Operators on our transfer moulding lines lift wire-bonded lead frames out of magazines by hand and lay them on a heated loading jig, which they carry to the press. Bent bond wires are our main scrap, so the group's automation workshop will build an automatic frame loader for these lines, 20 machines a year.

1. Strips: copper, 220 x 60 x 0.25 mm, about 20 g; rate the handling for 0.1 kg a strip. Holes of 2.15 mm lie 26.5 mm from the centreline: eleven at 20 mm pitch along one long edge, two 120 mm apart along the other.
2. Wires stand up to 1 mm above the middle 36 mm of the top face. Nothing may touch the top there. Never push a strip endwise with more than 6 N.
3. Our magazine: 230 x 68 x 140 mm, 2 kg full, 20 slots at 6 mm pitch, the lowest 12 mm above its foot. A flat support under the foot opens its end gates. Its floor has two 5.3 mm holes, 160 mm apart. Strips may lie in it either way round.
4. The jig holds eight strips for the press: two columns 340 mm apart, four rows 90 mm apart, all with the two-hole edge towards the operator. Loaded, it weighs 3 kg at most.
5. Fill a jig within 60 s.
6. Hold the strips at 180 °C within 5 °C, and be hot within 30 minutes of switching on.
7. The operator changes jigs from the front or the right, without opening a door, at a height between 850 and 1,150 mm. Heat stays on meanwhile. Motion must stop before a hand reaches it, to ISO 13855.
8. If power or air fails, no strip or magazine may fall.
9. At most 1,650 mm wide, 1,450 mm deep, 2,600 mm high and 600 kg. Two people roll it into place and level it.
10. Supply: 230 V single phase, 32 A, and dry air at 0.5 MPa.

**Design reasoning**

**Fifteen seconds for each pair**

Eight strips in 60 s leave 15 s for two. The strips weigh almost nothing, so three other things size the machine: the strips' fragile top, the growth of hot aluminium, and stopping before a hand arrives. Over the 340 mm between columns, a jig at 180 °C grows 340 × 23.6e-6 × 160 = 1.3 mm.

**Two heads on one arm, open to the right**

One head would need a second horizontal axis to reach both columns. It would also take about 8 × (3.3 s feeding + 3.7 s handling) = 56 s before any acceleration. Two heads fixed 340 mm apart need only a front-to-back carriage.

A bridge on two beams would be stiffer, but its right-hand beam would stand in the opening that the operator uses. I therefore hang a 536 mm arm from one beam on the left. The arm is a 12 x 166 mm aluminium plate with two ribs. The heads, about 3 kg each, and the arm load the guides with about 38 N m. The rails are 100 mm apart, so each takes 38 / 0.1 = 380 N, shared by two size 15 blocks.

The carriage works over 570 mm at 800 mm/s. Stopping in 60 ms takes 13.3 m/s². With about 21 kg, including the inertia of screw and rotor, that is 280 N. A 400 W servo on a 20 mm lead gives 2π × 0.9 × 1.27 / 0.02 = 359 N rated. The same braking twists the arm with 38 / 9.81 × 13.3 = 52 N m. The blocks sit 76 mm apart along the rails, so the front and the rear pair each take 52 / 0.076 = 680 N. Urethane buffers end the travel.

**Holding a strip by 2 mm of its edge**

Suction cups on the margins would drop the strip when the air fails, and they don't centre it. Instead, eight sheet hooks on each head reach 2 mm under the long edges, and two 1.9 mm pilots enter the index holes. The pad above stays 3.75 mm clear of the strip at its lowest, so 1 mm wires pass.

Each head has three bought air units:
- **Slide:** it lifts with 104 N, against about 23 N of weight.
- **Half-turn actuator:** it gives 0.9 N m. The tool needs about 0.005 kg m² × 5.2 rad/s / 0.1 s = 0.26 N m.
- **Parallel gripper:** it moves the hooks 4 mm a side.

A sensor reads the index holes on the track. The head then picks up at 0 or 180 degrees and always lays the strip down the same way round.

**From slot to pick-up place**

A ball screw lowers the magazine slot by slot past a fixed track. Moving parts and magazine weigh about 50 N, while the 200 W servo gives 690 N. Force doesn't choose this motor; its brake does, and so does using the same type of drive as the carriage.

The pusher's cylinder could press with 39 N, so its rod is sprung. The spring starts at 3.1 N and reaches 4.6 N after 10 mm. A jam trips a sensor after 3 mm, and the other 7 mm at 100 mm/s leave 70 ms to reverse.

Pinch rollers then draw the strip onto two 6 mm belts running at 200 mm/s. The rollers touch its top only in the outer 10 mm. The first strip runs to a fixed stop under the right head. A small air stopper then rises and holds the second under the left head.

**A hot plate that must be free to grow**

The plate is 700 x 480 x 20 mm aluminium, nickel plated. Fixed rigidly, it would push its outer posts 1.4 mm aside. It stands instead on eight posts with radial slots, disc springs and ceramic washers, which keep it centred.

Five zones have two 400 W cartridges each, one under the front rows and one under the rear rows. Plate, blocks and jig weigh about 21 kg, so heating takes 21 × 900 × 160 / 4,000 = 760 s plus losses.

The jig is a 3 mm aluminium sheet with windows under the strips. It sits on two locators, one in a hole and one in a slot, so a cold jig also fits the hot plate. The heads are set sideways to a hot jig. A cold one must warm up first: its right column lies 450 × 23.6e-6 × 160 = 1.7 mm short, and the points of its pins catch a strip only up to 0.8 mm aside.

**A bay without a door**

Light curtains with 14 mm resolution guard the front and the right. Curtain, relay and braking take 80 ms, so ISO 13855 asks for 2,000 × 0.08 = 160 mm. At the front row the open fingers, with their screw heads, stay 188 mm behind the beams. A tool turning there would come within 104 mm, so tools turn only from the second row back.

The curtains alone would leave strips 33 to 44 mm wide without a beam, beside the posts and at the front right corner. Fillers 50 mm wide close those beside the posts, and a sheet angle closes the corner.

A broken beam stops motion only; heaters, mains and air stay on. A gripper under way still finishes its 4 mm, because its valve can't stop it. The glazed doors have coded switches.

**Making twenty a year**

No piece repays a mould or a die.
- **Frames:** sawn and welded steel tube, 50 mm square in the base and mostly 30 mm in the hood. The 4 mm walls take M4 threads directly.
- **Skins, fillers and doors:** laser-cut DC01, with doors, fillers and corner angle folded, powder coated.
- **Axis, head and track parts:** mostly milled 6061, with dowels where alignment matters.
- **Pins, hubs and most posts:** turned stainless steel.
- **Motor cover and belt guard:** printed ABS.

Motors, guides, screws, air units, curtains, controllers and casters are bought.

**Wiring, building and service**

The heads' valves ride on the arm, so one 6 mm air tube and one multicore pass through its cable chain. A second chain serves the magazine's sensor. Leads on the hot plate are glass-braided silicone.

The base is welded and coated first. The wired backplate slides in, then come the two decks with their mechanisms, then the carriage axis. The hood is lowered over all of it, and doors, curtains, fillers, panels, skins and the corner angle follow. To change a track belt, its plain shafts draw out to the front. Heater cartridges also draw out to the front, and a rear hole lets a stuck one be driven out.

**Check against the brief**

1. Strips: met; the hooks suit the given edges and the pilots the given holes, and the strip's 1 N at 0.1 kg is small against the 30 N of the weakest air unit.
2. Top face: met, with contact only in the outer 10 mm. Endwise force: 4.6 N at the spring's end, but the reversal within 70 ms is to be tested. So is the push of the pinch rollers on a strip that jams on the track. If either passes 6 N, the pusher must run slower or the rollers press less. A strip's blow on its stop at 200 mm/s is still to be worked out; the belts may have to slow down before it.
3. Magazine: met, either way round; 5 mm pins suit its holes, and its slots take 19 × 6 = 114 mm of the lift's 250.
4. Jig: pattern met; about 1.8 kg loaded. A 3 mm sheet sags when carried. This stays open, to be worked out and tested with strips on it; a 4 mm sheet would be stiffer and still weigh only about 2.3 kg loaded.
5. Time: about 49 s with no overlap and without acceleration or valve delays; to be tested. A magazine change comes on top, and so does warming a cold jig. Neither is shown to fit into the 11 s left: both must be worked out, and the buyer asked whether such fills count.
6. Heat: I estimate 178 to 184 °C across the rows, and roughly a quarter of an hour to get there. Both are to be tested. The upper end is only 1 °C inside the limit, less than the tolerance of even a class 1 type K thermocouple, 1.5 °C, so each zone must be calibrated and set about 1 °C lower.
7. Height: met, with strips at 970 mm. Guarding against motion: met for the carriage, missed for the grippers. The carriage's distance holds, with 188 mm against 160, and the 50 mm fillers and the corner angle cover the strips of up to 44 mm that have no beam. Whether the slides and half-turn actuators also stop within 60 ms has to be measured before use, and they must be slowed or get faster valves if they don't. A gripper finishes its stroke after a beam breaks: 4 mm at 20 mm/s take 200 ms, and with 20 ms for curtain and relay that asks for 2,000 × 0.22 = 440 mm. Before use the grippers need either a stroke within 60 ms or valves that stop them and still hold the strips without power. Guarding against heat: missed. The hot plate is within reach: its edges and the margins round the jig need a fixed heat guard before use. Still to be worked out is a rim that itself stays cool enough to touch so close to 180 °C, and that clears the jig, the hooks and the jig sensors' lasers. The model doesn't have it. The plate's top is bare during a change, so each machine also comes with gloves for 250 °C that cover the forearms.
8. Failure: closed-centre valves hold the slides, a brake holds the lift, and strips rest on hooks. A gripper valve with a return spring could open these when power fails, so the grippers' valves are detented and stay as they are; pilot checks keep the air in. To be tested with air and power cut.
9. Size: met, at 1,464 mm wide over the handles, about 1,300 mm deep over casters and mains inlet, and 2,309 mm high. Mass: met by estimate, 480 kg. Rolling and levelling: met; four casters with screw-down feet carry it, and at about 3 % rolling resistance two people push 480 × 9.81 × 0.03 / 2 = 71 N each.
10. Supply: met, 5,000 / 230 = 22 A, and air at 0.5 MPa.

The track's stepper has no encoder. Lost steps show only when a strip sensor stays dark. On the nearest track stand, the one under the right head would light 160 mm before the strip reaches its stop, so it has a stand of its own, 20 mm before that stop. Steps lost in these last 20 mm still don't show; for these the stepper needs an encoder before release.

design.py (build123d, millimetres) builds the pieces and their assembly, and ends with product, the parts list, where each made piece names the folder of its shop programs. Its other words: bodies: what moves as one, the first standing still; joins: how the copies of a body hold; joints: a tree, each at 0 in the pose drawn; stops: copies that meet at the end of a range; couples: gears, screws, belts and cables; springs: their two ends; cables: drawn only; order: each copy with the way it comes from, and how far; show: about six seconds of the product at work; yearly: how many are made in a year; spec: the ratings, loads, sizes and flows of such a product; drives: what moves each axis; tools: tool points with their payload. Part 1 of 6:

FILE: design.py
"""Automatic frame loader: lays lead frames, two at a time, on a heated loading jig.

x runs right from the cabinet's left side, y back from its front, z up from the floor.
"""
import math
from typing import NamedTuple

from build123d import *


RIGHT, BACK, UP = Vector(1, 0, 0), Vector(0, 1, 0), Vector(0, 0, 1)
LEFT, FRONT, DOWN = -RIGHT, -BACK, -UP
ADD, CUT = Mode.ADD, Mode.SUBTRACT
BOTH = (-1, 1)


class Block(NamedTuple):
    """The room that a piece takes in the machine. The piece's origin is its middle."""
    x0: float
    x1: float
    y0: float
    y1: float
    z0: float
    z1: float

    x = property(lambda b: (b.x0 + b.x1) / 2)
    y = property(lambda b: (b.y0 + b.y1) / 2)
    z = property(lambda b: (b.z0 + b.z1) / 2)
    size = property(lambda b: (b.x1 - b.x0, b.y1 - b.y0, b.z1 - b.z0))
    place = property(lambda b: Pos(b.x, b.y, b.z))


def span(middle, width):
    return middle - width / 2, middle + width / 2


def row(middle, pitch, count):
    return [middle + pitch * (k - (count - 1) / 2) for k in range(count)]


def grid(*axes):
    """All points from an x, a y and a z, each one value or several."""
    xs, ys, zs = (a if isinstance(a, (list, tuple)) else [a] for a in axes)
    return [(x, y, z) for x in xs for y in ys for z in zs]


def circle(d, angles, z):
    return [(d / 2 * math.cos(math.radians(a)), d / 2 * math.sin(math.radians(a)), z) for a in angles]


def facing(point, way, x_dir=None):
    """A place at point with its z along way."""
    return Plane(point, x_dir=x_dir or (BACK if abs(Vector(way).X) > 0.9 else RIGHT), z_dir=way).location


# ================================================================ sizes

# Screws: coarse pitch, clearance hole, cap head, hex key, counterbore
PITCH = {3: 0.5, 4: 0.7, 5: 0.8, 6: 1.0, 8: 1.25, 10: 1.5}
CLEARANCE = {3: 3.4, 4: 4.5, 5: 5.5, 6: 6.6, 8: 9, 10: 11}
CAP_HEAD = {3: 5.5, 4: 7, 5: 8.5, 6: 10, 8: 13, 10: 16}
CAP_KEY = {3: 2.5, 4: 3, 5: 4, 6: 5, 8: 6, 10: 8}
COUNTERBORE = {3: 6.5, 4: 8, 5: 9.5, 6: 11, 8: 14, 10: 18}
TAP_DRILL = {3: 2.5, 4: 3.3, 5: 4.2, 6: 5, 8: 6.8, 10: 8.5}
LOCK_WASHER = {4: (4.3, 7, 0.5), 5: (5.3, 9, 0.6), 6: (6.4, 10, 0.7), 8: (8.4, 13, 0.8)}  # bore, outside and thickness
PRESS, BEARING_FIT = 0.02, 0.01  # interference of pins, and of outer rings in N7 seats
SLOT_PLAY = 2  # the slot for a dowel that only clocks a piece, or for a duct's screw, is this much longer than wide
EDGE, PIN_EDGE = 0.5, 0.3  # lead-in on turned ends and on seats, and on knurled shanks
CLINCH_HOLE, WASHER, STUD_FLANGE = 5.4, 0.8, (13, 1)  # M4 clinch nut, ISO 7089 M4 washer, large-flange weld stud
FRAME_PLAY = 0.5  # extra clearance in sills and skins; the welded frames are drilled and tapped through these holes

# Cabinet
WIDTH, HEIGHT = 1450, 1735
DEPTH = 1200
BASE_Z, STEP_Z, BASE_TOP, LINTEL_Z = 115, 765, 870, 1545
COLUMN = (445, 495)
TUBE, HOOD_TUBE, TUBE_R = 50, 30, 5
TUBE_WALL, SKIN = 4, 1.5  # a tube's wall gives an M4 screw one diameter of thread
BAY_DEPTH, SIDE_DOORS, REAR_DOOR_TOP, DUCT_Z = 700, 824, 1490, 1570

B_LEFT, B_RIGHT, B_FRONT, B_REAR = (0, TUBE), (WIDTH - TUBE, WIDTH), (0, TUBE), (DEPTH - TUBE, DEPTH)
B_ACROSS, B_NARROW, B_WIDE = (TUBE, DEPTH - TUBE), (TUBE, COLUMN[0]), (COLUMN[1], WIDTH - TUBE)
B_LOW, B_STEP, B_HIGH = (BASE_Z, BASE_Z + TUBE), (STEP_Z - TUBE, STEP_Z), (BASE_TOP - TUBE, BASE_TOP)
B_BEARER = (500, 500 + TUBE)
BASE_TUBES = {
    "Front bottom rail": [Block(TUBE, WIDTH - TUBE, *B_FRONT, *B_LOW)],
    "Left base post": [Block(*B_LEFT, *y, BASE_Z, STEP_Z) for y in (B_FRONT, B_REAR)],
    "Right base post": [Block(*B_RIGHT, *y, BASE_Z, BASE_TOP) for y in (B_FRONT, B_REAR)],
    "Side bottom rail": [Block(*x, *B_ACROSS, *B_LOW) for x in (B_LEFT, B_RIGHT)],
    "Rear bottom rail": [Block(TUBE, WIDTH - TUBE, *B_REAR, *B_LOW)],
    "Middle base post": [Block(*COLUMN, *y, B_LOW[1], BASE_TOP) for y in (B_FRONT, B_REAR)],
    "Cross rail": [Block(*COLUMN, *B_ACROSS, *z) for z in (B_LOW, B_STEP, B_HIGH)],
    "Floor bearer": [Block(*B_WIDE, *B_BEARER, *B_LOW)],
    "Front step rail": [Block(*B_NARROW, *B_FRONT, *B_STEP)],
    "Rear step rail": [Block(*B_NARROW, *B_REAR, *B_STEP)],
    "Left top rail": [Block(*B_LEFT, *B_ACROSS, *B_STEP)],
    "Front deck rail": [Block(*B_WIDE, *B_FRONT, *B_HIGH)],
    "Rear deck rail": [Block(*B_WIDE, *B_REAR, *B_HIGH)],
    "Right top rail": [Block(*B_RIGHT, *B_ACROSS, *B_HIGH)],
    "Deck bearer": [Block(*B_WIDE, *B_BEARER, *B_HIGH)],
}

H_LEFT = H_FRONT = (SKIN, SKIN + HOOD_TUBE)
H_RIGHT, H_REAR = (WIDTH - SKIN - HOOD_TUBE, WIDTH - SKIN), (DEPTH - SKIN - HOOD_TUBE, DEPTH - SKIN)
H_CORNER, H_ACROSS = (WIDTH - SKIN - TUBE, WIDTH - SKIN), (H_FRONT[1], H_REAR[0])
H_NARROW, H_WIDE = (H_LEFT[1], COLUMN[0]), (COLUMN[1], H_CORNER[0])
H_STEP, H_SILL, H_LINTEL = ((z, z + HOOD_TUBE) for z in (STEP_Z, BASE_TOP, LINTEL_Z))
H_ROOF, H_EAVES = ((HEIGHT - SKIN - height, HEIGHT - SKIN) for height in (HOOD_TUBE, 20))
H_BAY_POST, H_DOOR_POST = ((y, y + HOOD_TUBE) for y in (BAY_DEPTH, H_FRONT[1] + SIDE_DOORS))
HOOD_TUBES = {
    "Left sill": [Block(*H_LEFT, *H_ACROSS, *H_STEP)],
    "Tall post": [Block(*H_LEFT, *y, STEP_Z, H_EAVES[0]) for y in (H_FRONT, H_REAR)],
    "Window sill": [Block(*H_NARROW, *H_FRONT, *H_STEP)],
    "Column rear sill": [Block(*H_NARROW, *H_REAR, *H_STEP)],
    "Column rear lintel": [Block(*H_NARROW, *H_REAR, *H_LINTEL)],
    "Wide post": [Block(*x, *y, BASE_TOP, H_EAVES[0]) for x, y in ((COLUMN, H_FRONT), (COLUMN, H_REAR), (H_CORNER, H_REAR))],
    "Bay rear sill": [Block(*H_WIDE, *H_REAR, *H_SILL)],
    "Right sill": [Block(*H_RIGHT, H_BAY_POST[1], H_REAR[0], *H_SILL)],
    "Bay post": [Block(*H_RIGHT, *H_BAY_POST, BASE_TOP, LINTEL_Z)],
    "Door post": [Block(*H_LEFT, *H_DOOR_POST, H_STEP[1], LINTEL_Z)],
    "Bay rear lintel": [Block(*H_WIDE, *H_REAR, REAR_DOOR_TOP, REAR_DOOR_TOP + HOOD_TUBE)],
    "Duct rail": [Block(*H_WIDE, *H_REAR, *span(DUCT_Z, HOOD_TUBE))],
    "Left lintel": [Block(*H_LEFT, *H_ACROSS, *H_LINTEL)],
    "Right lintel": [Block(*H_RIGHT, H_FRONT[0], H_REAR[0], *H_LINTEL)],
    "Corner stub": [Block(*H_RIGHT, *H_FRONT, H_LINTEL[1], H_EAVES[0])],
    "Front lintel": [Block(COLUMN[1], H_RIGHT[0], *H_FRONT, *H_LINTEL)],
    "Roof rail": [Block(SKIN, WIDTH - SKIN, *y, *H_EAVES) for y in (H_FRONT, H_REAR)],
    "Roof bearer": [Block(*x, *H_ACROSS, *H_ROOF) for x in (H_LEFT, H_RIGHT, span(WIDTH / 2, HOOD_TUBE))],
}

POST_CAP, PAD = (TUBE - 2 * TUBE_WALL, TUBE - 2 * TUBE_WALL, TUBE_WALL), (60, 60, 12)
CASTER_PLATE, CASTER_BOLTS = (160, 70, 8), 70
CASTER_X, CASTER_Y, CASTER_SWIVEL = span(WIDTH / 2, 1140), span(DEPTH / 2, DEPTH - TUBE - CASTER_BOLTS), (-54, 100, 150, 80)
CASTER_WHEEL, CASTER_TRAIL, CASTER_FOOT = 88, 55, -28
FLOOR = Block(15, WIDTH - 15, TUBE + 2, DEPTH - TUBE - 2, B_LOW[1], B_LOW[1] + SKIN)
LEFT_SKIN = Block(-SKIN, 0, 15, DEPTH - 15, BASE_Z + 15, STEP_Z - 15)
RIGHT_SKIN = LEFT_SKIN._replace(x0=WIDTH, x1=WIDTH + SKIN, z1=BASE_TOP - 15)
REAR_SKIN = Block(15, WIDTH - 15, DEPTH, DEPTH + SKIN, LEFT_SKIN.z0, RIGHT_SKIN.z1)
FANS, FAN_HOLE, MAINS_INLET, AIR_INLET = [(680, 320), (1200, 660)], 125, (1280, 290), (150, 290)
ISOLATOR_AT, ISOLATOR, ISOLATOR_HOLE, ISOLATOR_SCREWS = (1345, 660), (64, 12, 55), 38, 48  # plate, its thickness, and the switch behind it
HOOD_FRONT = Block(0, WIDTH, 0, SKIN, STEP_Z + 2, HEIGHT)
HOOD_REAR = HOOD_FRONT._replace(y0=DEPTH - SKIN, y1=DEPTH)
HOOD_LEFT = Block(0, SKIN, SKIN, DEPTH - SKIN, HOOD_FRONT.z0, HEIGHT)
HOOD_RIGHT = Block(WIDTH - SKIN, WIDTH, SKIN, DEPTH - SKIN, BASE_TOP + 2, HEIGHT)
ROOF = Block(SKIN + 0.5, WIDTH - SKIN - 0.5, SKIN + 0.5, DEPTH - SKIN - 0.5, H_ROOF[1], HEIGHT)
WINDOW = Block(50, 420, 0, SKIN, 797, 1290)
PANE, PANE_HOLE = 5, 5
FRONT_PANE = Block(34, 440, SKIN, SKIN + PANE, H_STEP[1] + 0.5, 1305)
PANE_STUDS = grid(span(WINDOW.x, 386), SKIN, row(WINDOW.z, 220, 3))

# Decks
DECK = Block(446, 1412, 40, 1165, BASE_TOP, BASE_TOP + 20)
LEFT_DECK = Block(35, 443, 35, 1165, STEP_Z, STEP_Z + 15)
PAD_X, LEFT_PAD_X, PAD_Y = (640, 1280), (120, 375), span(DEPTH / 2, DEPTH - 2 * TUBE - PAD[1])
GROMMET = 32


class Door(NamedTuple):
    """A door's origin is the middle of its outer face: the hinge side is -x, the inside +y."""
    piece: str
    place: Location
    flipped: bool
    sill: str
    lintel: str


DOOR_GAP = 3
DOOR_SHEET, DOOR_DEPTH, PIVOT_IN, PIVOT_DEEP, PIVOT_D, DOOR_SWING = 2, 18, 20, 11, 8, 132
DOOR_SIZES = {
    "Single door": (B_NARROW[1] - B_NARROW[0] - 2 * DOOR_GAP, B_STEP[0] - B_LOW[1] - 2 * DOOR_GAP),
    "Paired door": ((B_WIDE[1] - B_WIDE[0] - 3 * DOOR_GAP) / 2, B_HIGH[0] - B_LOW[1] - 2 * DOOR_GAP),
    "Column door": ((SIDE_DOORS - 3 * DOOR_GAP) / 2, LINTEL_Z - H_STEP[1] - 2 * DOOR_GAP),
    "Bay door": ((H_WIDE[1] - H_WIDE[0] - 3 * DOOR_GAP) / 2, REAR_DOOR_TOP - H_SILL[1] - 2 * DOOR_GAP),
}
HANDLE, HANDLE_POCKET, HANDLE_IN = (24, 110), (18, 88), 53
DOOR_STILE, DOOR_RAIL, HANDLE_BAY, PANE_LAP = 70, 47, (50, 220), 22


def door(piece, jamb, turn, flipped, sill, lintel):
    """A door from the foot of its hinge jamb. A flipped one is the same piece upside down."""
    width, height = DOOR_SIZES[piece]
    middle = Pos((width / 2 + DOOR_GAP) * (-1 if flipped else 1), 0, height / 2 + DOOR_GAP)
    return Door(piece, Pos(*jamb) * Rot(0, 0, turn) * middle * Rot(0, 180 * flipped, 0), flipped, sill, lintel)


DOORS = {
    "left door": door("Single door", (B_NARROW[0], 0, B_LOW[1]), 0, False, "Front bottom rail", "Front step rail"),
    "middle door": door("Paired door", (B_WIDE[0], 0, B_LOW[1]), 0, False, "Front bottom rail", "Front deck rail"),
    "right door": door("Paired door", (B_WIDE[1], 0, B_LOW[1]), 0, True, "Front bottom rail", "Front deck rail"),
    "shelf door": door("Column door", (SKIN, H_FRONT[1], H_STEP[1]), -90, True, "Left sill", "Left lintel"),
    "magazine door": door("Column door", (SKIN, H_DOOR_POST[0], H_STEP[1]), -90, False, "Left sill", "Left lintel"),
    "service door": door("Column door", (H_NARROW[0], H_REAR[1], H_STEP[1]), 180, True, "Column rear sill", "Column rear lintel"),
    "left bay door": door("Bay door", (H_WIDE[0], H_REAR[1], H_SILL[1]), 180, True, "Bay rear sill", "Bay rear lintel"),
    "right bay door": door("Bay door", (H_WIDE[1], H_REAR[1], H_SILL[1]), 180, False, "Bay rear sill", "Bay rear lintel"),
}
# Only the lower pivot holds a door up and down, between a flange and a washer. The upper one is a plain sleeve, which leaves the gap under the lintel free.
PIVOT_BUSH, PIVOT_WASHER = [(12, DOOR_GAP), (PIVOT_D - 0.2, DOOR_SHEET + 0.5)], (12, 1)
PIVOT_SLEEVE = [(PIVOT_D - 0.2, 9)]
CATCH_IN, SWITCH_IN = 75, 150  # from a door's free edge
DOOR_SWITCH, SWITCH_SCREWS, INTERLOCK_Z = (56, 34, 15), 22, 1462
# Magnet and switch meet face to face. The switch is surely off at 15, when the free edge stands 20 out, which is a door's thickness.
SWITCH_GAP, MAGNET_IN, MAGNET_STUDS = 3, 14.5, grid(0, span(0, 44), 0)
DOOR_MAGNET = (14, 30, HOOD_TUBE - DOOR_SHEET - SWITCH_GAP)

# Instruments: places on the panels are (x, z)
OPERATOR_PANEL = Block(51, 421, -3, 0, 1343, 1713)
CONTROLLER_PANEL = Block(502, 892, -3, 0, 1591, 1691)
SCREEN_AT, SCREEN_BEZEL, SCREEN_GLASS = (OPERATOR_PANEL.x, 1571), (288, 228), (230, 175)
SCREEN_CASE = (262, 202, 45)
BUTTON_Z, BUTTON_HOLE, BUTTON_DEPTH = 1393, 22, 45
SELECTOR_X, ROCKER_X, BUTTON_X, STOP_X = 86, 130, row(OPERATOR_PANEL.x, 63, 3), 371
CONTROLLER_X, CONTROLLER_Z = row(697, 74, 5), 1644
CONTROLLER, SMALL_CONTROLLER = (48, 45), (43, 37)  # face and cut-out
CONTROLLER_DEPTH = 80
TOWER_AT, TOWER_D, TOWER_POLE, TOWER_BASE, TOWER_TIER = (79, 65), 57, (17, 245), 98, 73

# Light curtains
CURTAIN, CURTAIN_CAP, CURTAIN_FOOT = 30, 8, 20
FRONT_CURTAIN, SIDE_CURTAIN = (526, 1400), (23, 675)
# Strips of up to 44 at the curtains' ends have no beam. Fillers beside the posts and an angle at the corner close them, just outside the beams.
POST_FILLER = Block(COLUMN[1], COLUMN[1] + 50, 0, 28, BASE_TOP + 2, LINTEL_Z - 2)  # the front one
CORNER_GUARD = Block(FRONT_CURTAIN[1] - CURTAIN_CAP - 10, WIDTH + 2 * SKIN, -SKIN, SIDE_CURTAIN[0] + CURTAIN_CAP + 10, BASE_TOP - 35, LINTEL_Z + HOOD_TUBE)
CORNER_SCREWS = [(WIDTH - TUBE / 2, -SKIN, BASE_TOP - 20), (1405, -SKIN, LINTEL_Z + HOOD_TUBE / 2)]

# Carriage axis: its beam runs from front to back along the bay's left side, and the arm with both heads stands out from it
AXIS_X, AXIS_Z = 516, 1297
TRAVEL, LEAD = (-305, 320), 20  # from buffer to buffer
BEAM = Block(476, AXIS_X + 2, 200, 1030, 1232, 1368)
TROUGH = Block(AXIS_X - 25, BEAM.x1, BEAM.y0, BEAM.y1, *span(AXIS_Z, 72))
RAIL, RAIL_LENGTH, RAIL_Z, RAIL_HOLES = 15, 820, span(AXIS_Z, 100), row(0, 60, 14)  # size 15 profile rail
RAIL_BLOCK, RAIL_BLOCK_HOLES = (61, 34, 28), 26  # size 15 block
UPRIGHT_Y = span(BEAM.y, 720)
FOOT = Block(DECK.x0, 522, *span(UPRIGHT_Y[0], 120), DECK.z1, DECK.z1 + 15)
UPRIGHT = Block(DECK.x0, 506, *span(UPRIGHT_Y[0], 40), FOOT.z1, BEAM.z1)
MOTOR_PLATE = Block(BEAM.x0, 558, BEAM.y0 - 12, BEAM.y0, BEAM.z0, BEAM.z1)
END_PLATE = MOTOR_PLATE._replace(y0=BEAM.y1, y1=BEAM.y1 + 12)
MOTOR_COVER, COVER_WALL = MOTOR_PLATE._replace(y0=55, y1=MOTOR_PLATE.y0, z0=1240), 3
COVER_SPACERS = [(530, z) for z in span(MOTOR_COVER.z, 100)]
BEARING_BLOCK = Block(TROUGH.x0, AXIS_X + 22, 256, 281, *span(AXIS_Z, 64))
THRUST, FLOATING, TRACK_BEARING = (12, 28, 8), (10, 26, 8), (8, 16, 5)  # bearings 7001, 6000 and 688
BEARING_CAP, CAP_SCREWS, SHOULDER_BORE, LOCK_NUT = (38, 38, 4), 27, 24, 14
CAP_NIP = 0.4  # the outer rings stand proud of their bore, so that the cap clamps them
END_FLOAT = 2  # a ball screw's tail journal slides this far each way in its floating bearing
SERVO_FLANGE, SERVO_PILOT, SERVO_CIRCLE, SERVO_SHAFT, SERVO_LENGTH = 60, 50, 70, (14, 30), 120  # 60 mm servo flange
COUPLING_Y = 204
CARRIAGE = Block(AXIS_X + RAIL_BLOCK[2], 556, 520, 695, 1214, 1380)
CARRIAGE_RELIEF = (20, 12)  # the plate's lower front corner is cut away to pass over the regulator's knob
BEAM_DOWEL, BLOCK_DOWELS, END_DOWELS = (5, 24), span(AXIS_Z, 30), span(AXIS_Z, 112)  # the motor and both bearings of the carriage's screw are pinned to the beam
NUT_HOUSING = Block(AXIS_X - 22, CARRIAGE.x0, 602, 642, *span(AXIS_Z, 60))
BLOCK_Y = span(NUT_HOUSING.y, 76)
CARRIAGE_NUT, LIFT_NUT = (15, 34, 55, 36, 45), (16, 28, 48, 40, 38)  # screw, body, flange, flats, bolt circle
CARRIAGE_NUT_BOLTS, LIFT_NUT_BOLTS = (60, 120, 240, 300), (45, 90, 135, 225, 270, 315)  # the lift's flange is to DIN 69051-5
BUFFER = (14, CARRIAGE.y0 + TRAVEL[0] - BEAM.y0)
ARM = Block(CARRIAGE.x1, 1092, 540, 552, CARRIAGE.z0, CARRIAGE.z1)
RIB, RIB_TIP, RIB_SCREWS = Block(ARM.x0, ARM.x1, ARM.y1, 690, ARM.z1 - 12, ARM.z1), 28, row(844, 152, 4)
SENSOR = (16, 14, 16)  # inductive block sensor
DOG = Block(486, CARRIAGE.x1, *span(BEAM.y, 30), CARRIAGE.z0 - 2, CARRIAGE.z0)
HOME, OVERRUN = 260, 8  # the limit sensors switch this far beyond the last working place
TRAY = Block(459, 541, 205, 1000, BEAM.z1, BEAM.z1 + 14)
ARM_CHAIN, ARM_CHAIN_BEND = (70, 26, 58, 192, 192), 450  # width, height, bend radius, fixed run, moving run
ANCHOR = 4  # floor of a chain's fixed end
ARM_CHAIN_Z = TRAY.z0 + SKIN + ANCHOR + ARM_CHAIN[1] / 2 + ARM_CHAIN[2]
CHAIN_END, CHAIN_LUG, BRACKET_T = ARM_CHAIN_BEND + ARM_CHAIN[4], 9, 3
CHAIN_BRACKET = Block(465, 578, CHAIN_END - 30, CHAIN_END + 10, RIB.z1, ARM_CHAIN_Z + ARM_CHAIN[2] + ARM_CHAIN[1] / 2 + BRACKET_T)
MANIFOLD, VALVE_PITCH = Block(795, 945, ARM.y1, ARM.y1 + 50, 1262, 1332), 20
REGULATOR = Block(478, 552, UPRIGHT.y0 - 40, UPRIGHT.y0, 1182, 1228)
TUBE_CLIP, TUBE_CLIP_Z = (10, 19, 34), 1295

# Work piece
STRIP = (220, 60, 0.25)
STRIP_Z, INDEX_Y = 970, 26.5
INDEX_HOLES, PILOTS = grid(span(0, 120), -INDEX_Y, 0), grid(span(0, 160), INDEX_Y, 0)  # for the jig's pins and the heads' pilots

# Heads
BAY_X, HEAD_Y = 880, 515
HEAD_X = dict(zip(("left", "right"), span(BAY_X, 340)))
SLIDE_STROKE, HEAD_STROKE, JAW_STROKE = 75, 66, 4  # the shock absorber ends the slide's stroke, and its thread sets the height
SLIDE_W, SLIDE_FACE, SLIDE_Z, SLIDE_H, SLIDE_END = 72, -23, 1188, 180, 12
SLIDE_LUG, ABSORBER_X, ABSORBER_STEM = Block(14, 32, -7.5, 7, SLIDE_H + 14, SLIDE_H + 26), 23, 16
ROTARY, ROTARY_SHAFT = (68, 46, 39), 10
ROTARY_PILOT, SHAFT_PILOT = (14, 2.5), 6  # the actuator centres in its slide, and its shaft in the top plate
HUB, HUB_SET_SCREW = [(42, 5), (20, 12)], 11.5
CROSS_PIN, TOOL_DOWEL, HUB_DOWEL_X, PAD_DOWEL_X = (3, 20), (4, 16), 15.5, span(0, 182)
TOP_PLATE, TOP_PLATE_Z = (126, 44, 12), 1118
TOOL_PLATE, TOOL_PLATE_Z, TOOL_LAND = (240, 44, 12), 1046, (22, 7)
POST_SOCKET = 3  # the posts, of h9 bar, stand in H7 sockets of both plates
TOOL_POST, TOOL_POSTS = [(10, TOP_PLATE_Z - TOOL_PLATE_Z - TOOL_PLATE[2] + 2 * POST_SOCKET)], (span(0, 110), span(0, 28))
BACKING_PAD = (208, 62, 6)
PIN_SEAT, PIN_TIP = 3, (0.5, 1.6)  # pilots and jig pins: hole for the knurled shank, and the cone that finds the strip's hole
PILOT_PIN = [(PIN_SEAT + 2 * PRESS, BACKING_PAD[2]), (1.9, 5 + PIN_TIP[1])]
GRIPPER, JAW = (26, 44, 40), Block(-8, 8, 4, 10, -16, 0)
MODULE, PINION_TEETH, PRESSURE_ANGLE, RACK_Z = 0.6, 18, math.radians(20), (7.2, 12)
FINGER_BAR = Block(-118, 118, 26, 35, TOOL_PLATE_Z + 1, TOOL_PLATE_Z + 14)
JAW_ARM = Block(-11, 11, JAW.y1, FINGER_BAR.y1, FINGER_BAR.z1, FINGER_BAR.z1 + 16)
GUIDE_PIN, GUIDE_X, GUIDE_Z = (4, 24), span(0, 218), TOOL_PLATE_Z + 7
FINGER_X, FINGER_W, FINGER_T, HOOK = (-85, -30, 30, 85), 10, 1, 7
CARRY_Z = STRIP_Z + HEAD_STROKE - 1  # the hooks pass 1 mm under a strip that lies on the track

# Hot plate and jig
HOT_PLATE = Block(*span(BAY_X, 700), 105, 585, 947, 967)
INSULATOR = (24, 5)  # ceramic washer on each post
TABLE_POST = [(18, HOT_PLATE.z0 - INSULATOR[1] - DECK.z1)]
ZONE_X, HEATER = row(BAY_X, 140, 5), (10, 100)  # cartridge heater bores 10 H7
HEATER_BLOCK, HEATER_BOLTS, HEATER_TAB = (40, HEATER[1] + 6, 18), 26, (28, 14, SKIN)
HEATER_BORE, DRILL_POINT, KNOCK_OUT = HEATER[1] + 0.3, 3, 5  # the bore's depth, its cone, and the hole through which a cartridge is driven out
HEATER_Y = span(360, 220)  # each zone is heated under the jig's front rows and under its rear rows
HEATER_Z = HOT_PLATE.z0 - HEATER_BLOCK[2] / 2
TABLE_POSTS = [(BAY_X + x, 130) for x in (-318, -159, 159, 318)] + [(x, 565) for x in ZONE_X if x != BAY_X]
# At 180 C the plate grows 1.4 at its outer posts: radial slots keep it centred, and disc springs let it slide
GROWTH_SLOT, SPRING_POCKET, DISC_SPRING = (12.2, 8.2), (23, 19), (18, 1)
GRIP_NOTCH = (42, 150)  # at each end of the plate, under the jig's handles and their screws
TEST_WELLS = row(BAY_X, 158, 5)
PROBE_X = [x + (45 if x < ZONE_X[-1] else -45) for x in ZONE_X]  # beside each zone's heater blocks
THERMOCOUPLES, CUT_OUTS = (grid(PROBE_X, y, HOT_PLATE.z0) for y in (HOT_PLATE.y, 420))
JIG = Block(*span(BAY_X, 660), 185, 575, HOT_PLATE.z1, STRIP_Z)
ROW_Y, JIG_WINDOW, FINGER_NOTCH = row(JIG.y, 90, 4), (208, 46), (14, 82)
BOW, BOW_GRIP, BOW_X = (10, 120, 65, 15), (16, 84), span(JIG.x, 638)  # rod, centres, height and bend of the jig's handles
LOCATOR_SEAT, LOCATOR_TIP, LOCATOR_X = 8, (3, 3.5), (ZONE_X[0], ZONE_X[-1])
LOCATOR = [(LOCATOR_SEAT + 2 * PRESS, 8), (6, 7)]
JIG_PIN = [(PIN_SEAT + 2 * PRESS, JIG.size[2]), (1.5, 1 + PIN_TIP[1])]
JIG_PINS = grid(span(0, 119.7), -INDEX_Y, 0)  # grows to the strip's 120 at 125 C
SENSOR_POST, SENSOR_POSTS = [(16, 162)], [(537, 75), (1162, 75)]
SENSOR_TURN, SENSOR_DIP = -14, 36  # both look down at the jig's front margin

# Track
TRACK_Y = HEAD_Y + 300
TRACK_RAIL = Block(*span(BAY_X, 888), TRACK_Y - 38, TRACK_Y - 28, 925, STRIP_Z + 3)  # the front one
TRACK_GAUGE, TRACK_INSIDE = STRIP[1] + 0.7, 2 * (TRACK_Y - TRACK_RAIL.y1)
TRACK_FLARE = (10, 1.5)  # the mouth takes a strip that lies 1.85 aside; slot and pins of the magazine allow 0.65
PULLEY_D, BELT, BELT_Y = 24, (6, 1), 22
SHAFT_X, SHAFT_Z = span(BAY_X, 848), STRIP_Z - BELT[1] - PULLEY_D / 2
PULLEY, PULLEY_BORE = [(22, 8), (25.5, 1), (PULLEY_D, 7), (25.5, 1), (10, 1.4)], TRACK_BEARING[0]  # the nose lies against the bearing's inner ring
BELT_BED = Block(*span(BAY_X, 816), TRACK_RAIL.y1, TRACK_Y - BELT_Y + BELT[0] / 2, 954, STRIP_Z - BELT[1])  # the front one
ORIENTATION_X = 532
# The belts are elastic and need no take-up. To change one, both plain shafts are drawn out to the front; the rails stay as they are.
IDLER_SHAFT, DRIVE_SHAFT = ([(PULLEY_BORE, 2 * (TRACK_Y - TRACK_RAIL.y0) + end)] for end in (0, 13))
OLDHAM_D, OLDHAM_HUB, OLDHAM_DISC, OLDHAM_TONGUE = 19, 8, 9, (5, 3.5)  # diameter, lengths of hub and disc, and a tongue's width and height
OLDHAM_Y = TRACK_RAIL.y0 + DRIVE_SHAFT[0][1] + OLDHAM_DISC / 2
SHAFT_FLAT, MOTOR_FLAT = 3.5, 2
STAND_X = [BAY_X + x for x in (-360, -100, 100, 360)]
RAIL_DOWEL, RAIL_DOWEL_X = (4, 20), (STAND_X[0] - 9, STAND_X[-1] + 9)  # the end stands pin the rails to each other beside their bearings
TRACK_STAND = Block(*span(STAND_X[0], 30), *span(TRACK_Y, TRACK_INSIDE), DECK.z1, 941)
STOPPER_FACE, STOP_FACE = (x + STRIP[0] / 2 for x in HEAD_X.values())
STRIP_STAND = Block(*span(STOP_FACE - 40, 30), *span(TRACK_Y, 50), DECK.z1, TRACK_STAND.z1)  # carries the last strip sensor, 20 before the end stop
STRIP_SENSOR_X = (*STAND_X[:2], STRIP_STAND.x)
FEED = 470  # about how far a strip still runs to the end stop once its tail has left the pinch rollers
END_STOP = Block(STOP_FACE, STOP_FACE + 30, *span(TRACK_Y, 76), STRIP_Z - 3, TRACK_RAIL.z1 + 4)
STOPPER_STROKE, STOPPER_T = 10, 2  # the left station's stop rises between the belts once the first strip has passed
STOPPER_BODY = Block(*span(STOPPER_FACE + 18, 42), *span(TRACK_Y, 20), DECK.z1, 935)
STOPPER_TABLE, STOPPER_RODS = STOPPER_BODY._replace(z0=STOPPER_BODY.z1, z1=STOPPER_BODY.z1 + 8), span(STOPPER_BODY.x, 30)
STOPPER_BLADE = Block(STOPPER_FACE, STOPPER_FACE + 30, *span(TRACK_Y, 18), STOPPER_TABLE.z1, STRIP_Z - STOPPER_STROKE / 2)
STOPPER_PORTS = grid(STOPPER_BODY.x, STOPPER_BODY.y1, (900, 914))
PINCH_BLOCK = Block(*span(SHAFT_X[0], 32), TRACK_RAIL.y0, TRACK_RAIL.y1 + 1, TRACK_RAIL.z1, TRACK_RAIL.z1 + 11)
PINCH_D = 16  # the tyres run on the belts, and a strip squeezes them by its thickness
STEPPER, STEPPER_PILOT, STEPPER_HOLES = (42, 48), 22, 31  # NEMA 17
STEPPER_BRACKET = Block(*span(SHAFT_X[1], 80), TRACK_Y + 79, TRACK_Y + 119, DECK.z1, SHAFT_Z + 24)

# Magazine lift
LIFT_X, LIFT_Y = 318, 920
LEFT_FEED = HEAD_X["left"] - LIFT_X  # from the magazine to the stopper
LIFT_RANGE, LIFT_LEAD, LIFT_MOTOR_Y = (-160, 90), 5, LIFT_Y + 100
LIFT_SHAFT_X, LIFT_SHAFT, SHAFT_SOCKET = span(LIFT_X, 92), 20, 4
LIFT_BASE = Block(*span(LIFT_X, 190), 880, 1070, STEP_Z - 20, STEP_Z)
LIFT_WINDOW = Block(*span(LIFT_X, 146), 892, 1075, LEFT_DECK.z0, LEFT_DECK.z1)
LIFT_MOTOR_Z, LIFT_BELT_Z, TIMING_PULLEY = LIFT_BASE.z0, 721, 31  # 20 teeth of 5 mm
TENSION_PLATE = Block(*span(LIFT_X, 104), *span(LIFT_MOTOR_Y, 66), LIFT_MOTOR_Z - 5, LIFT_MOTOR_Z)
TAKE_UP = 3  # the motor's plate slides this far each way in its slots, to fit the belt and to tension it
TENSION_SCREWS = grid(span(LIFT_X, 84), span(LIFT_MOTOR_Y, 44), TENSION_PLATE.z0)
BELT_GUARD = Block(*span(LIFT_X, 52), LIFT_Y - 26, LIFT_MOTOR_Y + 26, LIFT_BASE.z0 - 48, LIFT_BASE.z0)
GUARD_EARS = 62
GUARD_SLEEVE, GUARD_WASHER = (8, BELT_GUARD.size[2]), (15, 1.2)  # the screws clamp metal sleeves in the ears, and the guard lies on the washers
LIFT_TOP = Block(*span(LIFT_X, 130), 898, 990, 1320, 1335)
LIFT_STAY = Block(352, 382, 973, 988, LIFT_BASE.z1, LIFT_TOP.z0)
MAGAZINE, SLOTS, SLOT_PITCH, SLOT_H, FIRST_SLOT = (230, 68, 140), 20, 6, 3, 12
NEXT_SLOT = 14  # the lowest slot that still holds a strip
# A comb at each end drops half a pitch across the slots when the magazine is lifted; the platform pushes it open.
GATE_X, GATE = span(0, MAGAZINE[0] - 4.4), (1.5, MAGAZINE[1] - 3.4)
PLATFORM = Block(180, LIFT_X + MAGAZINE[0] / 2, 752, 956, STRIP_Z - FIRST_SLOT - 12, STRIP_Z - FIRST_SLOT)
BUSHING, BUSHING_CIRCLE, COLLAR = (32, 68), 43, (40, 12)  # long flanged ball bushing for a 20 mm shaft
MAGAZINE_PINS, MAGAZINE_PIN_TIP = span(LIFT_X, 160), (1, 3.5)  # the points find their holes from 2.1 aside
MAGAZINE_PIN = [LOCATOR[0], (5, 6)]
MAGAZINE_GUIDE, GUIDE_T, GUIDE_PLAY, PLUNGER = (30, 28, 40), 4, 0.3, 9
GUIDE_FLARE, PLUNGER_Z = (18, 30), 26  # length and angle of the guides' lead-in
MAGAZINE_SENSOR = (LIFT_X, TRACK_Y + MAGAZINE[1] / 2 + 1 + SENSOR[2], PLATFORM.z1 + 14)  # its face looks at the magazine's rear wall
SENSOR_BRACKET = Block(*span(LIFT_X, 36), MAGAZINE_SENSOR[1], MAGAZINE_SENSOR[1] + 22, PLATFORM.z1, PLATFORM.z1 + 22)
LIFT_CHAIN_AT = (209, 985, 1280)
LIFT_CHAIN = (50, 20, 50, LIFT_CHAIN_AT[2] - LEFT_DECK.z0, LIFT_CHAIN_AT[2] - PLATFORM.z1)
LIFT_ANCHOR_AT = (LIFT_CHAIN_AT[0], LIFT_CHAIN_AT[1] + LIFT_CHAIN[2], LEFT_DECK.z1)
SHELF, SHELF_T = Block(214, 430, 500, 725, 995, PLATFORM.z1 + LIFT_RANGE[1]), 4
FENCE = Block(162, 440, SHELF.y0 + 4, SHELF.y0 + 30, SHELF.z1, 1118)
SHELF_STAND = Block(253, 383, SHELF.y1, SHELF.y1 + 15, LEFT_DECK.z1, SHELF.z1 - 4)

# Pusher
PUSHER_STROKE, PUSHER_RELIEF = 75, 10
PUSHER_BASE = Block(45, 198, *span(TRACK_Y, 40), 915, 925)
PUSHER_POST, PUSHER_POST_X = [(16, PUSHER_BASE.z0 - LEFT_DECK.z1)], (130, 158)
PUSHER_CYLINDER = Block(47, 196, *span(TRACK_Y, 36), PUSHER_BASE.z1, 951)
PUSHER_SLIDER = Block(PUSHER_CYLINDER.x0 + 12, PUSHER_CYLINDER.x1 - 12 - PUSHER_STROKE, *span(TRACK_Y, 36), 927, 955)
ROD_HOLDER = Block(52, 104, *span(TRACK_Y, 24), PUSHER_SLIDER.z1, STRIP_Z + 8)
HOLDER_GAP, JAM_X, JAM_STEM = (73, 98), 60, 9.5
PUSH_ROD = Block(63, LIFT_X - MAGAZINE[0] / 2 - 5, *span(TRACK_Y, 4), *span(STRIP_Z, 4))
SPRING = {"wire": 0.45, "outer": 6, "active_coils": 14, "free_length": 41, "fitted_length": 20}  # 3.1 N, and 4.6 N at the relief's end
ROD_COLLAR = (12, 5)

# Electrics in the base
BACKPLATE, BACKPLATE_T = Block(80, 1380, 492, 540, FLOOR.z1, 690), 2
STRAP, STRAP_X = (30, 6, 250), (630, 1330)
DIN_X, DIN_Z, DIN_RAIL = (690, 1310), (535, 300), (35, 7.5)  # top-hat rail EN 60715
DEVICES = {  # width, height, depth, rail, places along it
    "PLC": (150, 90, 85, 0, [775]),
    "IO module": (90, 90, 85, 0, [905]),
    "Safety relay": (45, 100, 110, 0, [985]),
    "Power supply": (60, 124, 115, 0, [1055]),
    "Signal terminals": (200, 56, 52, 0, [1195]),
    "Brake relay": (14, 90, 70, 0, [1303]),
    "Solid state relay": (30, 100, 100, 1, row(795, 40, 5)),
    "Contactor": (45, 78, 85, 1, row(985, 60, 3)),
    "Branch breaker": (36, 84, 70, 1, row(1115, 40, 2)),
    "Power terminals": (70, 60, 50, 1, [1195]),
    "Main breaker": (54, 90, 75, 1, [1275]),
}
SERVO_DRIVE, SERVO_DRIVE_X = (45, 150, 135), (515, 575)
STEPPER_DRIVER, STEPPER_DRIVER_X = (34, 100, 76), 635
LINE_FILTER, LINE_FILTER_X = (70, 100, 55), 575
AIR_Z, AIR_UNIT_X, DUMP_VALVE_X, PUSHER_VALVE_X, STOPPER_VALVE_X, VALVE = 480, 170, 270, 360, 420, (36, 70, 40)
AIR_TEE, AIR_TEE_AT = (30, 16, 18), (DUMP_VALVE_X + VALVE[0] / 2, BACKPLATE.y0 - 20, AIR_Z)  # length, and the branch's place and length
EARTH_BAR, EARTH_BAR_AT = (20, 200, 24), (1180, 215)
EARTH_POINTS = {  # each lug's wire leaves along the y of its place
    "Left skin-1": facing((LEFT_SKIN.x1, 250, 300), RIGHT, FRONT),
    "Left deck-1": facing((400, 200, LEFT_DECK.z0), DOWN, LEFT),
    **{copy: DOORS[body].place * facing((60 - DOOR_SIZES[DOORS[body].piece][0] / 2, DOOR_SHEET, 0), BACK, LEFT if DOORS[body].flipped else RIGHT)
       for copy, body in zip(("Single door-1", "Paired door-1", "Paired door-2"), DOORS)},
    "Hot plate-1": facing((HOT_PLATE.x1, HOT_PLATE.y1 - 30, HOT_PLATE.z), RIGHT, DOWN),
    "Right sill-1": facing((H_RIGHT[0] + HOOD_TUBE / 2, 990, H_SILL[1]), UP, BACK),
    "Deck-1": facing((1300, 200, DECK.z0), DOWN, LEFT),
    "Right base post-1": facing((WIDTH - TUBE / 2, TUBE, 300), BACK),
    "Right skin-1": facing((RIGHT_SKIN.x0, 250, 300), LEFT),
    "Rear skin-1": facing((1365, REAR_SKIN.y0, 300), FRONT, LEFT),
    "Backplate-1": facing((1350, BACKPLATE.y0, 235), FRONT, LEFT),
}
PANEL_TERMINALS, PANEL_TERMINALS_AT = (24, 100, 26), (460, H_FRONT[1], 1445)


class Duct(NamedTuple):
    """A slotted wiring duct: it runs along its own x and stands on its own z = 0."""
    length: float
    width: float
    height: float
    places: list
    screws: tuple
    on: str


SLOT_STEP, SLOT_W = 20, 10
DUCTS = {
    "Arm duct": Duct(500, 40, 60, [Pos(840, ARM.y1 + 14, RIB.z1)], (-220, 0, 215), "Arm rib"),
    "Bay post duct": Duct(660, 60, 40, [facing((H_RIGHT[0], BAY_DEPTH + 15, 1225), LEFT, UP)], (-280, 280), "Bay post"),
    "Right roof duct": Duct(340, 40, 60, [facing((H_RIGHT[0], 930, 1565), LEFT)], (-140, 140), "Right lintel"),
    "Rear roof duct": Duct(1200, 48, 40, [facing((745, H_REAR[0], DUCT_Z), FRONT)], (-200, 180, 560), "Duct rail"),
    "Left roof duct": Duct(700, 33, 60, [facing((H_LEFT[1], 470, 1712), RIGHT)], (-300, 300), "Roof bearer"),
    "Door post duct": Duct(740, 40, 60, [facing((H_LEFT[1], H_DOOR_POST[0] + 15, 1160), RIGHT, UP)], (-320, 320), "Door post"),
    "Panel duct": Duct(880, 40, 60, [facing((905, BACKPLATE.y0, z), FRONT) for z in (665, 410)], (-400, 0, 380), "Backplate"),
}
GROMMETS = {
    **{f"zone {k}": (x, 660, DECK.z1) for k, x in enumerate(ZONE_X)},
    "motor": (514, 160, DECK.z1), "chain": (520, 1090, DECK.z1), "curtain": (1370, 130, DECK.z1),
    "bay post": (1388, BAY_DEPTH + 15, DECK.z1), "track": (SHAFT_X[1], 990, DECK.z1), "strips": (660, 900, DECK.z1),
    "door post": (70, H_DOOR_POST[0] + 15, LEFT_DECK.z1), "pusher": (90, 740, LEFT_DECK.z1), "lift": (LIFT_CHAIN_AT[0], 1100, LEFT_DECK.z1),
}

# Materials and finishes
S235, DC01, ALU, ALU_SHEET, STAINLESS, STAINLESS_BAR = (
    "mild steel S235", "steel DC01", "aluminium 6061-T6", "aluminium 5052-H32", "stainless steel 304", "stainless steel 303")
PIN_STEEL, SHAFT_STEEL = "stainless steel 420", "hardened shaft steel"
PAINT, BLACK, GREY, DARK = "#dfe1dc paint", "black plastic", "#6c6d76 plastic", "#3c3c4c plastic"


# ================================================================ parts list

class Copy(NamedTuple):
    piece: str
    body: str
    place: Location


class Fixing(NamedTuple):
    """One screw, pin or screwed-in part. Every hole for it, in every piece, comes from this."""
    copy: str
    holds: str
    d: float
    length: float
    grip: float
    through: list
    into: str
    sunk: float = 0
    play: float = 0
    pin: bool = False
    fine: float = 0
    slot: bool = False
    washer: str = ""


PIECES, COPIES, FIXINGS = {}, {}, []
HOSTS = {}  # clinch nuts, weld studs and what is stacked on a stud: the copy that carries each


def names(*pieces):
    return [name for piece in pieces for name, copy in COPIES.items() if copy.piece == piece]


def put(piece, places, body="frame"):
    """Adds copies of a piece. A place may come with its own body: (body, place)."""
    first = len(names(piece)) + 1
    for k, place in enumerate(places if isinstance(places, list) else [places], first):
        COPIES[f"{piece}-{k}"] = Copy(piece, *(place if isinstance(place, tuple) else (body, place)))
    return names(piece)[first - 1:]


def made(piece, material, places, body="frame", finish=None):
    PIECES[piece] = {"folder": piece.lower().replace(" ", "_"), "material": material,
                     "finish": finish or ("aluminium" if "aluminium" in material else "stainless steel" if "stainless" in material else PAINT)}
    return put(piece, places, body)


def bought(piece, what, finish, grams, places, body="frame", **more):
    PIECES[piece] = {"bought": what, **({"finish": finish} if finish else {}), **({"grams": grams} if grams else {}), **more}
    return put(piece, places, body)


def thread(male, d, pitch, z0, z1):
    return {"male": male, "d": d, "pitch": pitch, "from": [0, 0, z0], "to": [0, 0, z1]}


def nearest(piece, place, body=None):
    return min(names(piece), key=lambda name: (COPIES[name].body != body, (COPIES[name].place.position - place.position).length))


def fix(copy, holds, d, length, grip, through, into, **more):
    seat = COPIES[copy].place
    target = nearest(into, seat, COPIES[copy].body)
    FIXINGS.append(Fixing(copy, holds, d, length, grip, through, target, **more))
    if "grams" in PIECES[into]:
        own = COPIES[target].place.inverse() * seat
        ends = [[round(v, 2) + 0 for v in (own * Pos(0, 0, -depth)).position] for depth in (grip, length + 1.5 * PITCH[d])]
        tapped = {"male": False, "d": d, "pitch": more.get("fine") or PITCH[d], "from": ends[0], "to": ends[1]}
        if tapped not in PIECES[into].setdefault("threads", []):
            PIECES[into]["threads"].append(tapped)


STANDARDS = {"Cap screw": "ISO4762 M", "Button screw": "ISO7380 M", "Set screw": "ISO4026 M", "Dowel": "ISO2338 "}
CAP, BUTTON, SET, DOWEL = STANDARDS


def standard(kind, d, length):
    piece = f"{kind} {'M' * (kind != DOWEL)}{d}x{length}"
    PIECES[piece] = {"bought": f"{STANDARDS[kind]}{d}x{length}", "finish": "stainless steel" if kind == BUTTON else "zinc steel"}
    return piece


def lock_washer(d, seat, body):
    """A screw with a short grip stretches too little to stay tight by itself."""
    bore, outside, thickness = LOCK_WASHER[d]
    what = f"serrated lock washer for M{d}, {bore} x {outside} x {thickness}"
    return bought(f"Lock washer M{d}", what, "zinc steel", round(0.00617 * (outside ** 2 - bore ** 2) * thickness, 2), seat, body, material="spring steel")[0]


def screws(piece, kind, d, length, grip, way, points, into, own=False, through=(), locked=False, x_dir=None, **more):
    """Fastens every copy of a piece. points: where the first copy's screws bear on it (own: in the piece's coordinates);
    way: where the heads look; grip: from there to the thread; into: the tapped piece, or one for each copy; locked: on lock washers."""
    screw, rise = standard(kind, d, length), LOCK_WASHER[d][2] if locked else 0
    to_own = Location() if own else COPIES[f"{piece}-1"].place.inverse()
    for k, held in enumerate(names(piece)):
        for point in points:
            seat, body = COPIES[held].place * to_own * facing(point, way, x_dir), COPIES[held].body
            copy, target = put(screw, seat * Pos(0, 0, rise), body)[0], into if isinstance(into, str) else into[k]
            if kind == SET:  # its thread is in the hub, and it bears on the shaft
                fix(copy, nearest(target, seat), d, length, grip, [], piece)
            else:
                fix(copy, held, d, length, grip + rise, [held, *(nearest(other, seat) for other in through)], target,
                    pin=kind == DOWEL, washer=lock_washer(d, seat, body) if locked else "", **more)


def dowel_pair(piece, d, length, grip, way, points, into, own=False):
    """Two dowels pressed into one piece. In the other, the first stands in a reamed hole and the second in a slot that points at it."""
    for point, slot in zip(points, (False, True)):
        screws(piece, DOWEL, d, length, grip, way, [point], into, own, x_dir=Vector(points[1]) - Vector(points[0]), slot=slot)


def screwed_in(piece, what, finish, grams, places, d, length, into, fine=0, **more):
    """A bought part with a threaded stem along its own -z."""
    for copy in bought(piece, what, finish, grams, places, threads=[thread(True, d, fine or PITCH[d], 0, -length)], **more):
        fix(copy, "", d, length, 0, [], into, fine=fine)


def stack(host, place, *layers):
    """Small parts on a copy: each layer is a piece and its height over the place."""
    for piece, z in layers:
        HOSTS[put(piece, place * Pos(0, 0, z), COPIES[host].body)[0]] = host


def hosted(host, piece):
    return [name for name in names(piece) if HOSTS[name] == host]


def stud_and_nut(host, place, stud, sunk=0):
    stack(host, place, (stud, -sunk), ("Washer", PANE), ("Locking nut", PANE + WASHER))


def on_clinch_nuts(piece, length, grip, points, **more):
    """Screws every copy of a device to the backplate."""
    for copy in names(piece):
        for x, y, _ in points:
            stack("Backplate-1", COPIES[copy].place * Pos(x, y, -BACKPLATE_T) * UPSIDE_DOWN, ("Clinch nut", 0))
    screws(piece, BUTTON, 4, length, grip, UP, points, "Clinch nut", own=True, **more)


def door_studs(kind):
    width, height = DOOR_SIZES[kind]
    return grid(span(0, width - 2 * DOOR_STILE + PANE_LAP), 0, row(0, round((height - 2 * DOOR_RAIL) / 3), 4))


def on_heads(part, *places):
    return [(f"{side} {part}", Pos(x, HEAD_Y, 0) * place) for side, x in HEAD_X.items() for place in places]


def on_jaws(*places):
    return [(f"{side} {jaw} jaw", Pos(x, HEAD_Y, 0) * Rot(0, 0, turn) * place)
            for side, x in HEAD_X.items() for jaw, turn in (("rear", 0), ("front", 180)) for place in places]


def on_doors(place, kinds=tuple(DOOR_SIZES)):
    """place: a function of the door's width and height."""
    return [(body, d.place * place(*DOOR_SIZES[d.piece])) for body, d in DOORS.items() if d.piece in kinds]


def door_edge(d, inset, up=1):
    """An upright place on a door's outer face, inset from its free edge, at the lintel (up = 1) or at the sill (up = -1)."""
    width, height = DOOR_SIZES[d.piece]
    return d.place * Pos(width / 2 - inset, 0, 0) * Rot(0, 180 * d.flipped, 0) * Pos(0, 0, up * (height / 2 + DOOR_GAP))


def on_panel(x, z, behind=0):
    return facing((x, OPERATOR_PANEL.y0 + behind, z), FRONT)


def on_backplate(x, z):
    return facing((x, BACKPLATE.y0, z), FRONT)


def centre(pair):
    return sum(pair) / 2


HALF_TURN, UPSIDE_DOWN = Rot(0, 0, 180), Rot(180, 0, 0)

# Screws in moving pieces, motors, door pivots and the hot plate's posts go in with threadlocker, which isn't listed
bought("Pane stud", "STUD M4x15", PAINT, None, [])  # flush under the powder coat
bought("Weld stud", "large-flange weld stud M4x12", "steel", 2, [], material=S235, threads=[thread(True, 4, PITCH[4], 1.5, 12)])
bought("Washer", "ISO7089 M4", None, None, [])
bought("Locking nut", "ISO10511 M4", None, None, [])
bought("Clinch nut", "CLINCH M4", None, None, [])

# ---- base
for name, blocks in (BASE_TUBES | HOOD_TUBES).items():
    made(name, S235, [b.place * Rot(0, 0, 180 * k) for k, b in enumerate(blocks)])
POST_TOPS = [Pos(b.x, b.y, b.z1 - POST_CAP[2] / 2) for name in ("Right base post", "Middle base post", "Left base post") for b in BASE_TUBES[name]]
made("Corner cap", S235, POST_TOPS[0])
made("Post cap", S235, POST_TOPS[1:])

made("Deck pad", S235, [Pos(p) for xs, z in ((LEFT_PAD_X, STEP_Z), (PAD_X, BASE_TOP)) for p in grid(xs, PAD_Y, z - PAD[2] / 2)])
CORNERS = grid(span(WIDTH / 2, WIDTH - 2 * TUBE - CASTER_PLATE[0]), span(DEPTH / 2, DEPTH - 2 * TUBE - CASTER_PLATE[1]), BASE_Z + CASTER_PLATE[2] / 2)
made("Caster plate", S235, [Pos(p) * turn for p, turn in zip(CORNERS, (Rot(0, 0, 0), UPSIDE_DOWN, Rot(0, 180, 0), HALF_TURN))])
made("Panel strap", S235, [Pos(x, B_BEARER[0] - STRAP[1] / 2, BASE_TOP - 15 - STRAP[2] / 2) for x in STRAP_X])
CASTER = "levelling caster, 500 kg, 88 mm nylon wheel and screw-down foot"
SWIVELS = [Pos(p) * Rot(0, 0, a) for p, a in zip(grid(CASTER_X, CASTER_Y, 0), CASTER_SWIVEL)]
bought("Caster flange", CASTER, "zinc steel", 450, [Pos(p) for p in grid(CASTER_X, CASTER_Y, BASE_Z)], material="steel")
bought("Caster body", CASTER, "#b9b9bb paint", 650, SWIVELS, material="aluminium")
bought("Caster wheel", CASTER, "#8e8e8e plastic", 300, SWIVELS, material="PA6")
bought("Caster foot", CASTER, BLACK, 250, SWIVELS, material="steel")
for flange in names("Caster flange"):
    for point in grid(span(0, CASTER_BOLTS), span(0, CASTER_BOLTS), 0):
        foot = COPIES[flange].place * Pos(point)
        rail = {centre(B_FRONT): "Front bottom rail", centre(B_REAR): "Rear bottom rail"}.get(round(foot.position.Y))
        wall = TUBE_WALL if rail else CASTER_PLATE[2]
        grip, washer = (wall + LOCK_WASHER[8][2], lock_washer(8, foot * Pos(0, 0, wall), "frame")) if rail else (wall, "")
        fix(put(standard(CAP, 8, wall + 8), foot * Pos(0, 0, grip))[0], flange, 8, wall + 8, grip,
            [nearest(rail or "Caster plate", foot)], "Caster flange", sunk=TUBE if rail else 0, washer=washer)
made("Floor sheet", DC01, FLOOR.place)
screws("Floor sheet", BUTTON, 4, 8, SKIN, UP, grid((centre(B_LEFT), centre(B_RIGHT)), row(DEPTH / 2, 420, 3), FLOOR.z1), "Side bottom rail", play=FRAME_PLAY, locked=True)
SKIN_SCREWS = row(DEPTH / 2, 330, 4)
for name, skin, x, way, rail, z in (("Left skin", LEFT_SKIN, LEFT_SKIN.x0, LEFT, "Left top rail", B_STEP),
                                    ("Right skin", RIGHT_SKIN, RIGHT_SKIN.x1, RIGHT, "Right top rail", B_HIGH)):
    made(name, DC01, skin.place)
    screws(name, BUTTON, 4, 8, SKIN, way, grid(x, SKIN_SCREWS, centre(B_LOW)), "Side bottom rail", play=FRAME_PLAY, locked=True)
    screws(name, BUTTON, 4, 8, SKIN, way, grid(x, SKIN_SCREWS, centre(z)), rail, play=FRAME_PLAY, locked=True)
made("Rear skin", DC01, REAR_SKIN.place)
for rail, count in (("Rear bottom rail", 4), ("Rear step rail", 2), ("Rear deck rail", 3)):
    b = BASE_TUBES[rail][0]
    screws("Rear skin", BUTTON, 4, 8, SKIN, BACK, grid(row(b.x, (b.size[0] - 90) / (count - 1), count), REAR_SKIN.y1, b.z), rail, play=FRAME_PLAY, locked=True)
bought("Filter fan", "filter fan 24 V 4 W, 120 mm", "#cfd1cc plastic", 550, [facing((x, REAR_SKIN.y1, z), BACK) for x, z in FANS])  # the lower blows in, the upper out
bought("Mains inlet", "IEC 60309 panel inlet 230 V 32 A", "#2a5caa plastic", 220, facing((MAINS_INLET[0], REAR_SKIN.y1, MAINS_INLET[1]), BACK))
MAIN_SWITCH, ON_ISOLATOR = "rotary isolator 230 V 40 A, two-pole, padlockable", facing((ISOLATOR_AT[0], REAR_SKIN.y1, ISOLATOR_AT[1]), BACK)
bought("Isolator", MAIN_SWITCH, "#e8c416 plastic", 190, ON_ISOLATOR)
bought("Isolator knob", MAIN_SWITCH, "#d8341f plastic", 25, ON_ISOLATOR)
for (x, z), size, piece in [*((fan, 138, "Filter fan") for fan in FANS), (MAINS_INLET, 60, "Mains inlet"), (ISOLATOR_AT, ISOLATOR_SCREWS, "Isolator")]:
    screws("Rear skin", BUTTON, 4, 10, SKIN, FRONT, grid(span(x, size), REAR_SKIN.y0, span(z, size)), piece)
AIR_INLET_AT = facing((AIR_INLET[0], REAR_SKIN.y1, AIR_INLET[1]), BACK)
bought("Air inlet", "bulkhead push-in union for 8 mm tube", "chrome", 35, AIR_INLET_AT, threads=[thread(True, 16, 1, 0, -20)])
bought("Air inlet nut", "bulkhead nut M16x1", "chrome", 4.5, AIR_INLET_AT * Pos(0, 0, -SKIN) * UPSIDE_DOWN, threads=[thread(False, 16, 1, 0, 5)])

# ---- decks
made("Deck", ALU, DECK.place)
screws("Deck", CAP, 10, 20, 9, UP, grid(PAD_X, PAD_Y, DECK.z0 + 9), "Deck pad", sunk=11)
made("Left deck", ALU, LEFT_DECK.place, finish="#4a4a46 paint")
screws("Left deck", CAP, 10, 25, 15, UP, grid(LEFT_PAD_X, PAD_Y, LEFT_DECK.z1), "Deck pad")
bought("Grommet", "rubber cable grommet for a 32 mm hole", "black rubber", 8, [Pos(p) for p in GROMMETS.values()], material="rubber EPDM")

# ---- hood
for sill, rail, offsets in (("Left sill", "Left top rail", (-450, -150, 150, 450)), ("Window sill", "Front step rail", (-120, 15, 150)),
                            ("Column rear sill", "Rear step rail", (-100, 100)), ("Bay rear sill", "Rear deck rail", (-350, 0, 350)),
                            ("Right sill", "Right top rail", (-150, 0, 150))):
    b = HOOD_TUBES[sill][0]
    along = RIGHT if b.size[0] > b.size[1] else BACK
    screws(sill, CAP, 4, 10, TUBE_WALL, UP, [along * s + UP * (TUBE_WALL - HOOD_TUBE / 2) for s in offsets], rail, own=True, sunk=HOOD_TUBE, play=FRAME_PLAY)
HOOD_SKINS = {"Hood front": HOOD_FRONT, "Hood rear": HOOD_REAR, "Hood left": HOOD_LEFT, "Hood right": HOOD_RIGHT}
for name, skin in HOOD_SKINS.items():
    made(name, DC01, skin.place)
made("Roof", DC01, ROOF.place)
screws("Roof", BUTTON, 4, 8, SKIN, UP, grid(row(WIDTH / 2, 400, 4), (centre(H_FRONT), centre(H_REAR)), HEIGHT), "Roof rail", play=FRAME_PLAY, locked=True)
screws("Roof", BUTTON, 4, 8, SKIN, UP, grid([b.x for b in HOOD_TUBES["Roof bearer"]], span(DEPTH / 2, 440), HEIGHT), "Roof bearer", play=FRAME_PLAY, locked=True)
made("Front pane", "acrylic", FRONT_PANE.place, finish="clear")
for point in PANE_STUDS:
    stud_and_nut("Hood front-1", facing(point, BACK), "Pane stud", SKIN)

# ---- doors
for kind in DOOR_SIZES:
    made(kind, DC01, on_doors(lambda w, h: Location(), [kind]))
LOWER_PIVOTS, UPPER_PIVOTS = ([door_edge(d, DOOR_SIZES[d.piece][0] - PIVOT_IN, -up) * facing((0, PIVOT_DEEP, 0), UP * up) for d in DOORS.values()] for up in (1, -1))
BUSH_TOP = sum(length for _, length in PIVOT_BUSH)
made("Pivot bush", "brass C360", LOWER_PIVOTS, finish="nickel")
bought("Pivot washer", "large washer ISO 7093, 4.3 x 12 x 1", "zinc steel", 0.8, [place * Pos(0, 0, BUSH_TOP) for place in LOWER_PIVOTS], material="steel")
screws("Pivot bush", CAP, 4, 12, BUSH_TOP + PIVOT_WASHER[1], UP, [(0, 0, BUSH_TOP + PIVOT_WASHER[1])], [d.sill for d in DOORS.values()], own=True, through=["Pivot washer"])
made("Pivot sleeve", "brass C360", UPPER_PIVOTS, finish="nickel")
screws("Pivot sleeve", CAP, 4, 14, PIVOT_SLEEVE[0][1], UP, [(0, 0, PIVOT_SLEEVE[0][1])], [d.lintel for d in DOORS.values()], own=True)
PULL = "flush door pull 110 mm, zinc alloy grip with finger pocket"
bought("Handle grip", PULL, "chrome", 90, on_doors(lambda w, h: Pos(w / 2 - HANDLE_IN, 0, 0)), material="zinc")
bought("Handle pocket", PULL, BLACK, 25, on_doors(lambda w, h: Pos(w / 2 - HANDLE_IN, DOOR_SHEET, 0)), material="ABS")
for pocket, d in zip(names("Handle pocket"), DOORS.values()):
    for point in grid(4, 3, span(0, 70)):
        seat = COPIES[pocket].place * facing(point, BACK)
        fix(put(standard(BUTTON, 4, 12), seat, COPIES[pocket].body)[0], pocket, 4, 12, 3 + DOOR_SHEET, [pocket, nearest(d.piece, d.place)], "Handle grip")
bought("Door catch", "magnetic catch 40 N", "white plastic", 20, [door_edge(d, CATCH_IN) * Pos(0, DOOR_DEPTH, 0) for d in DOORS.values()])
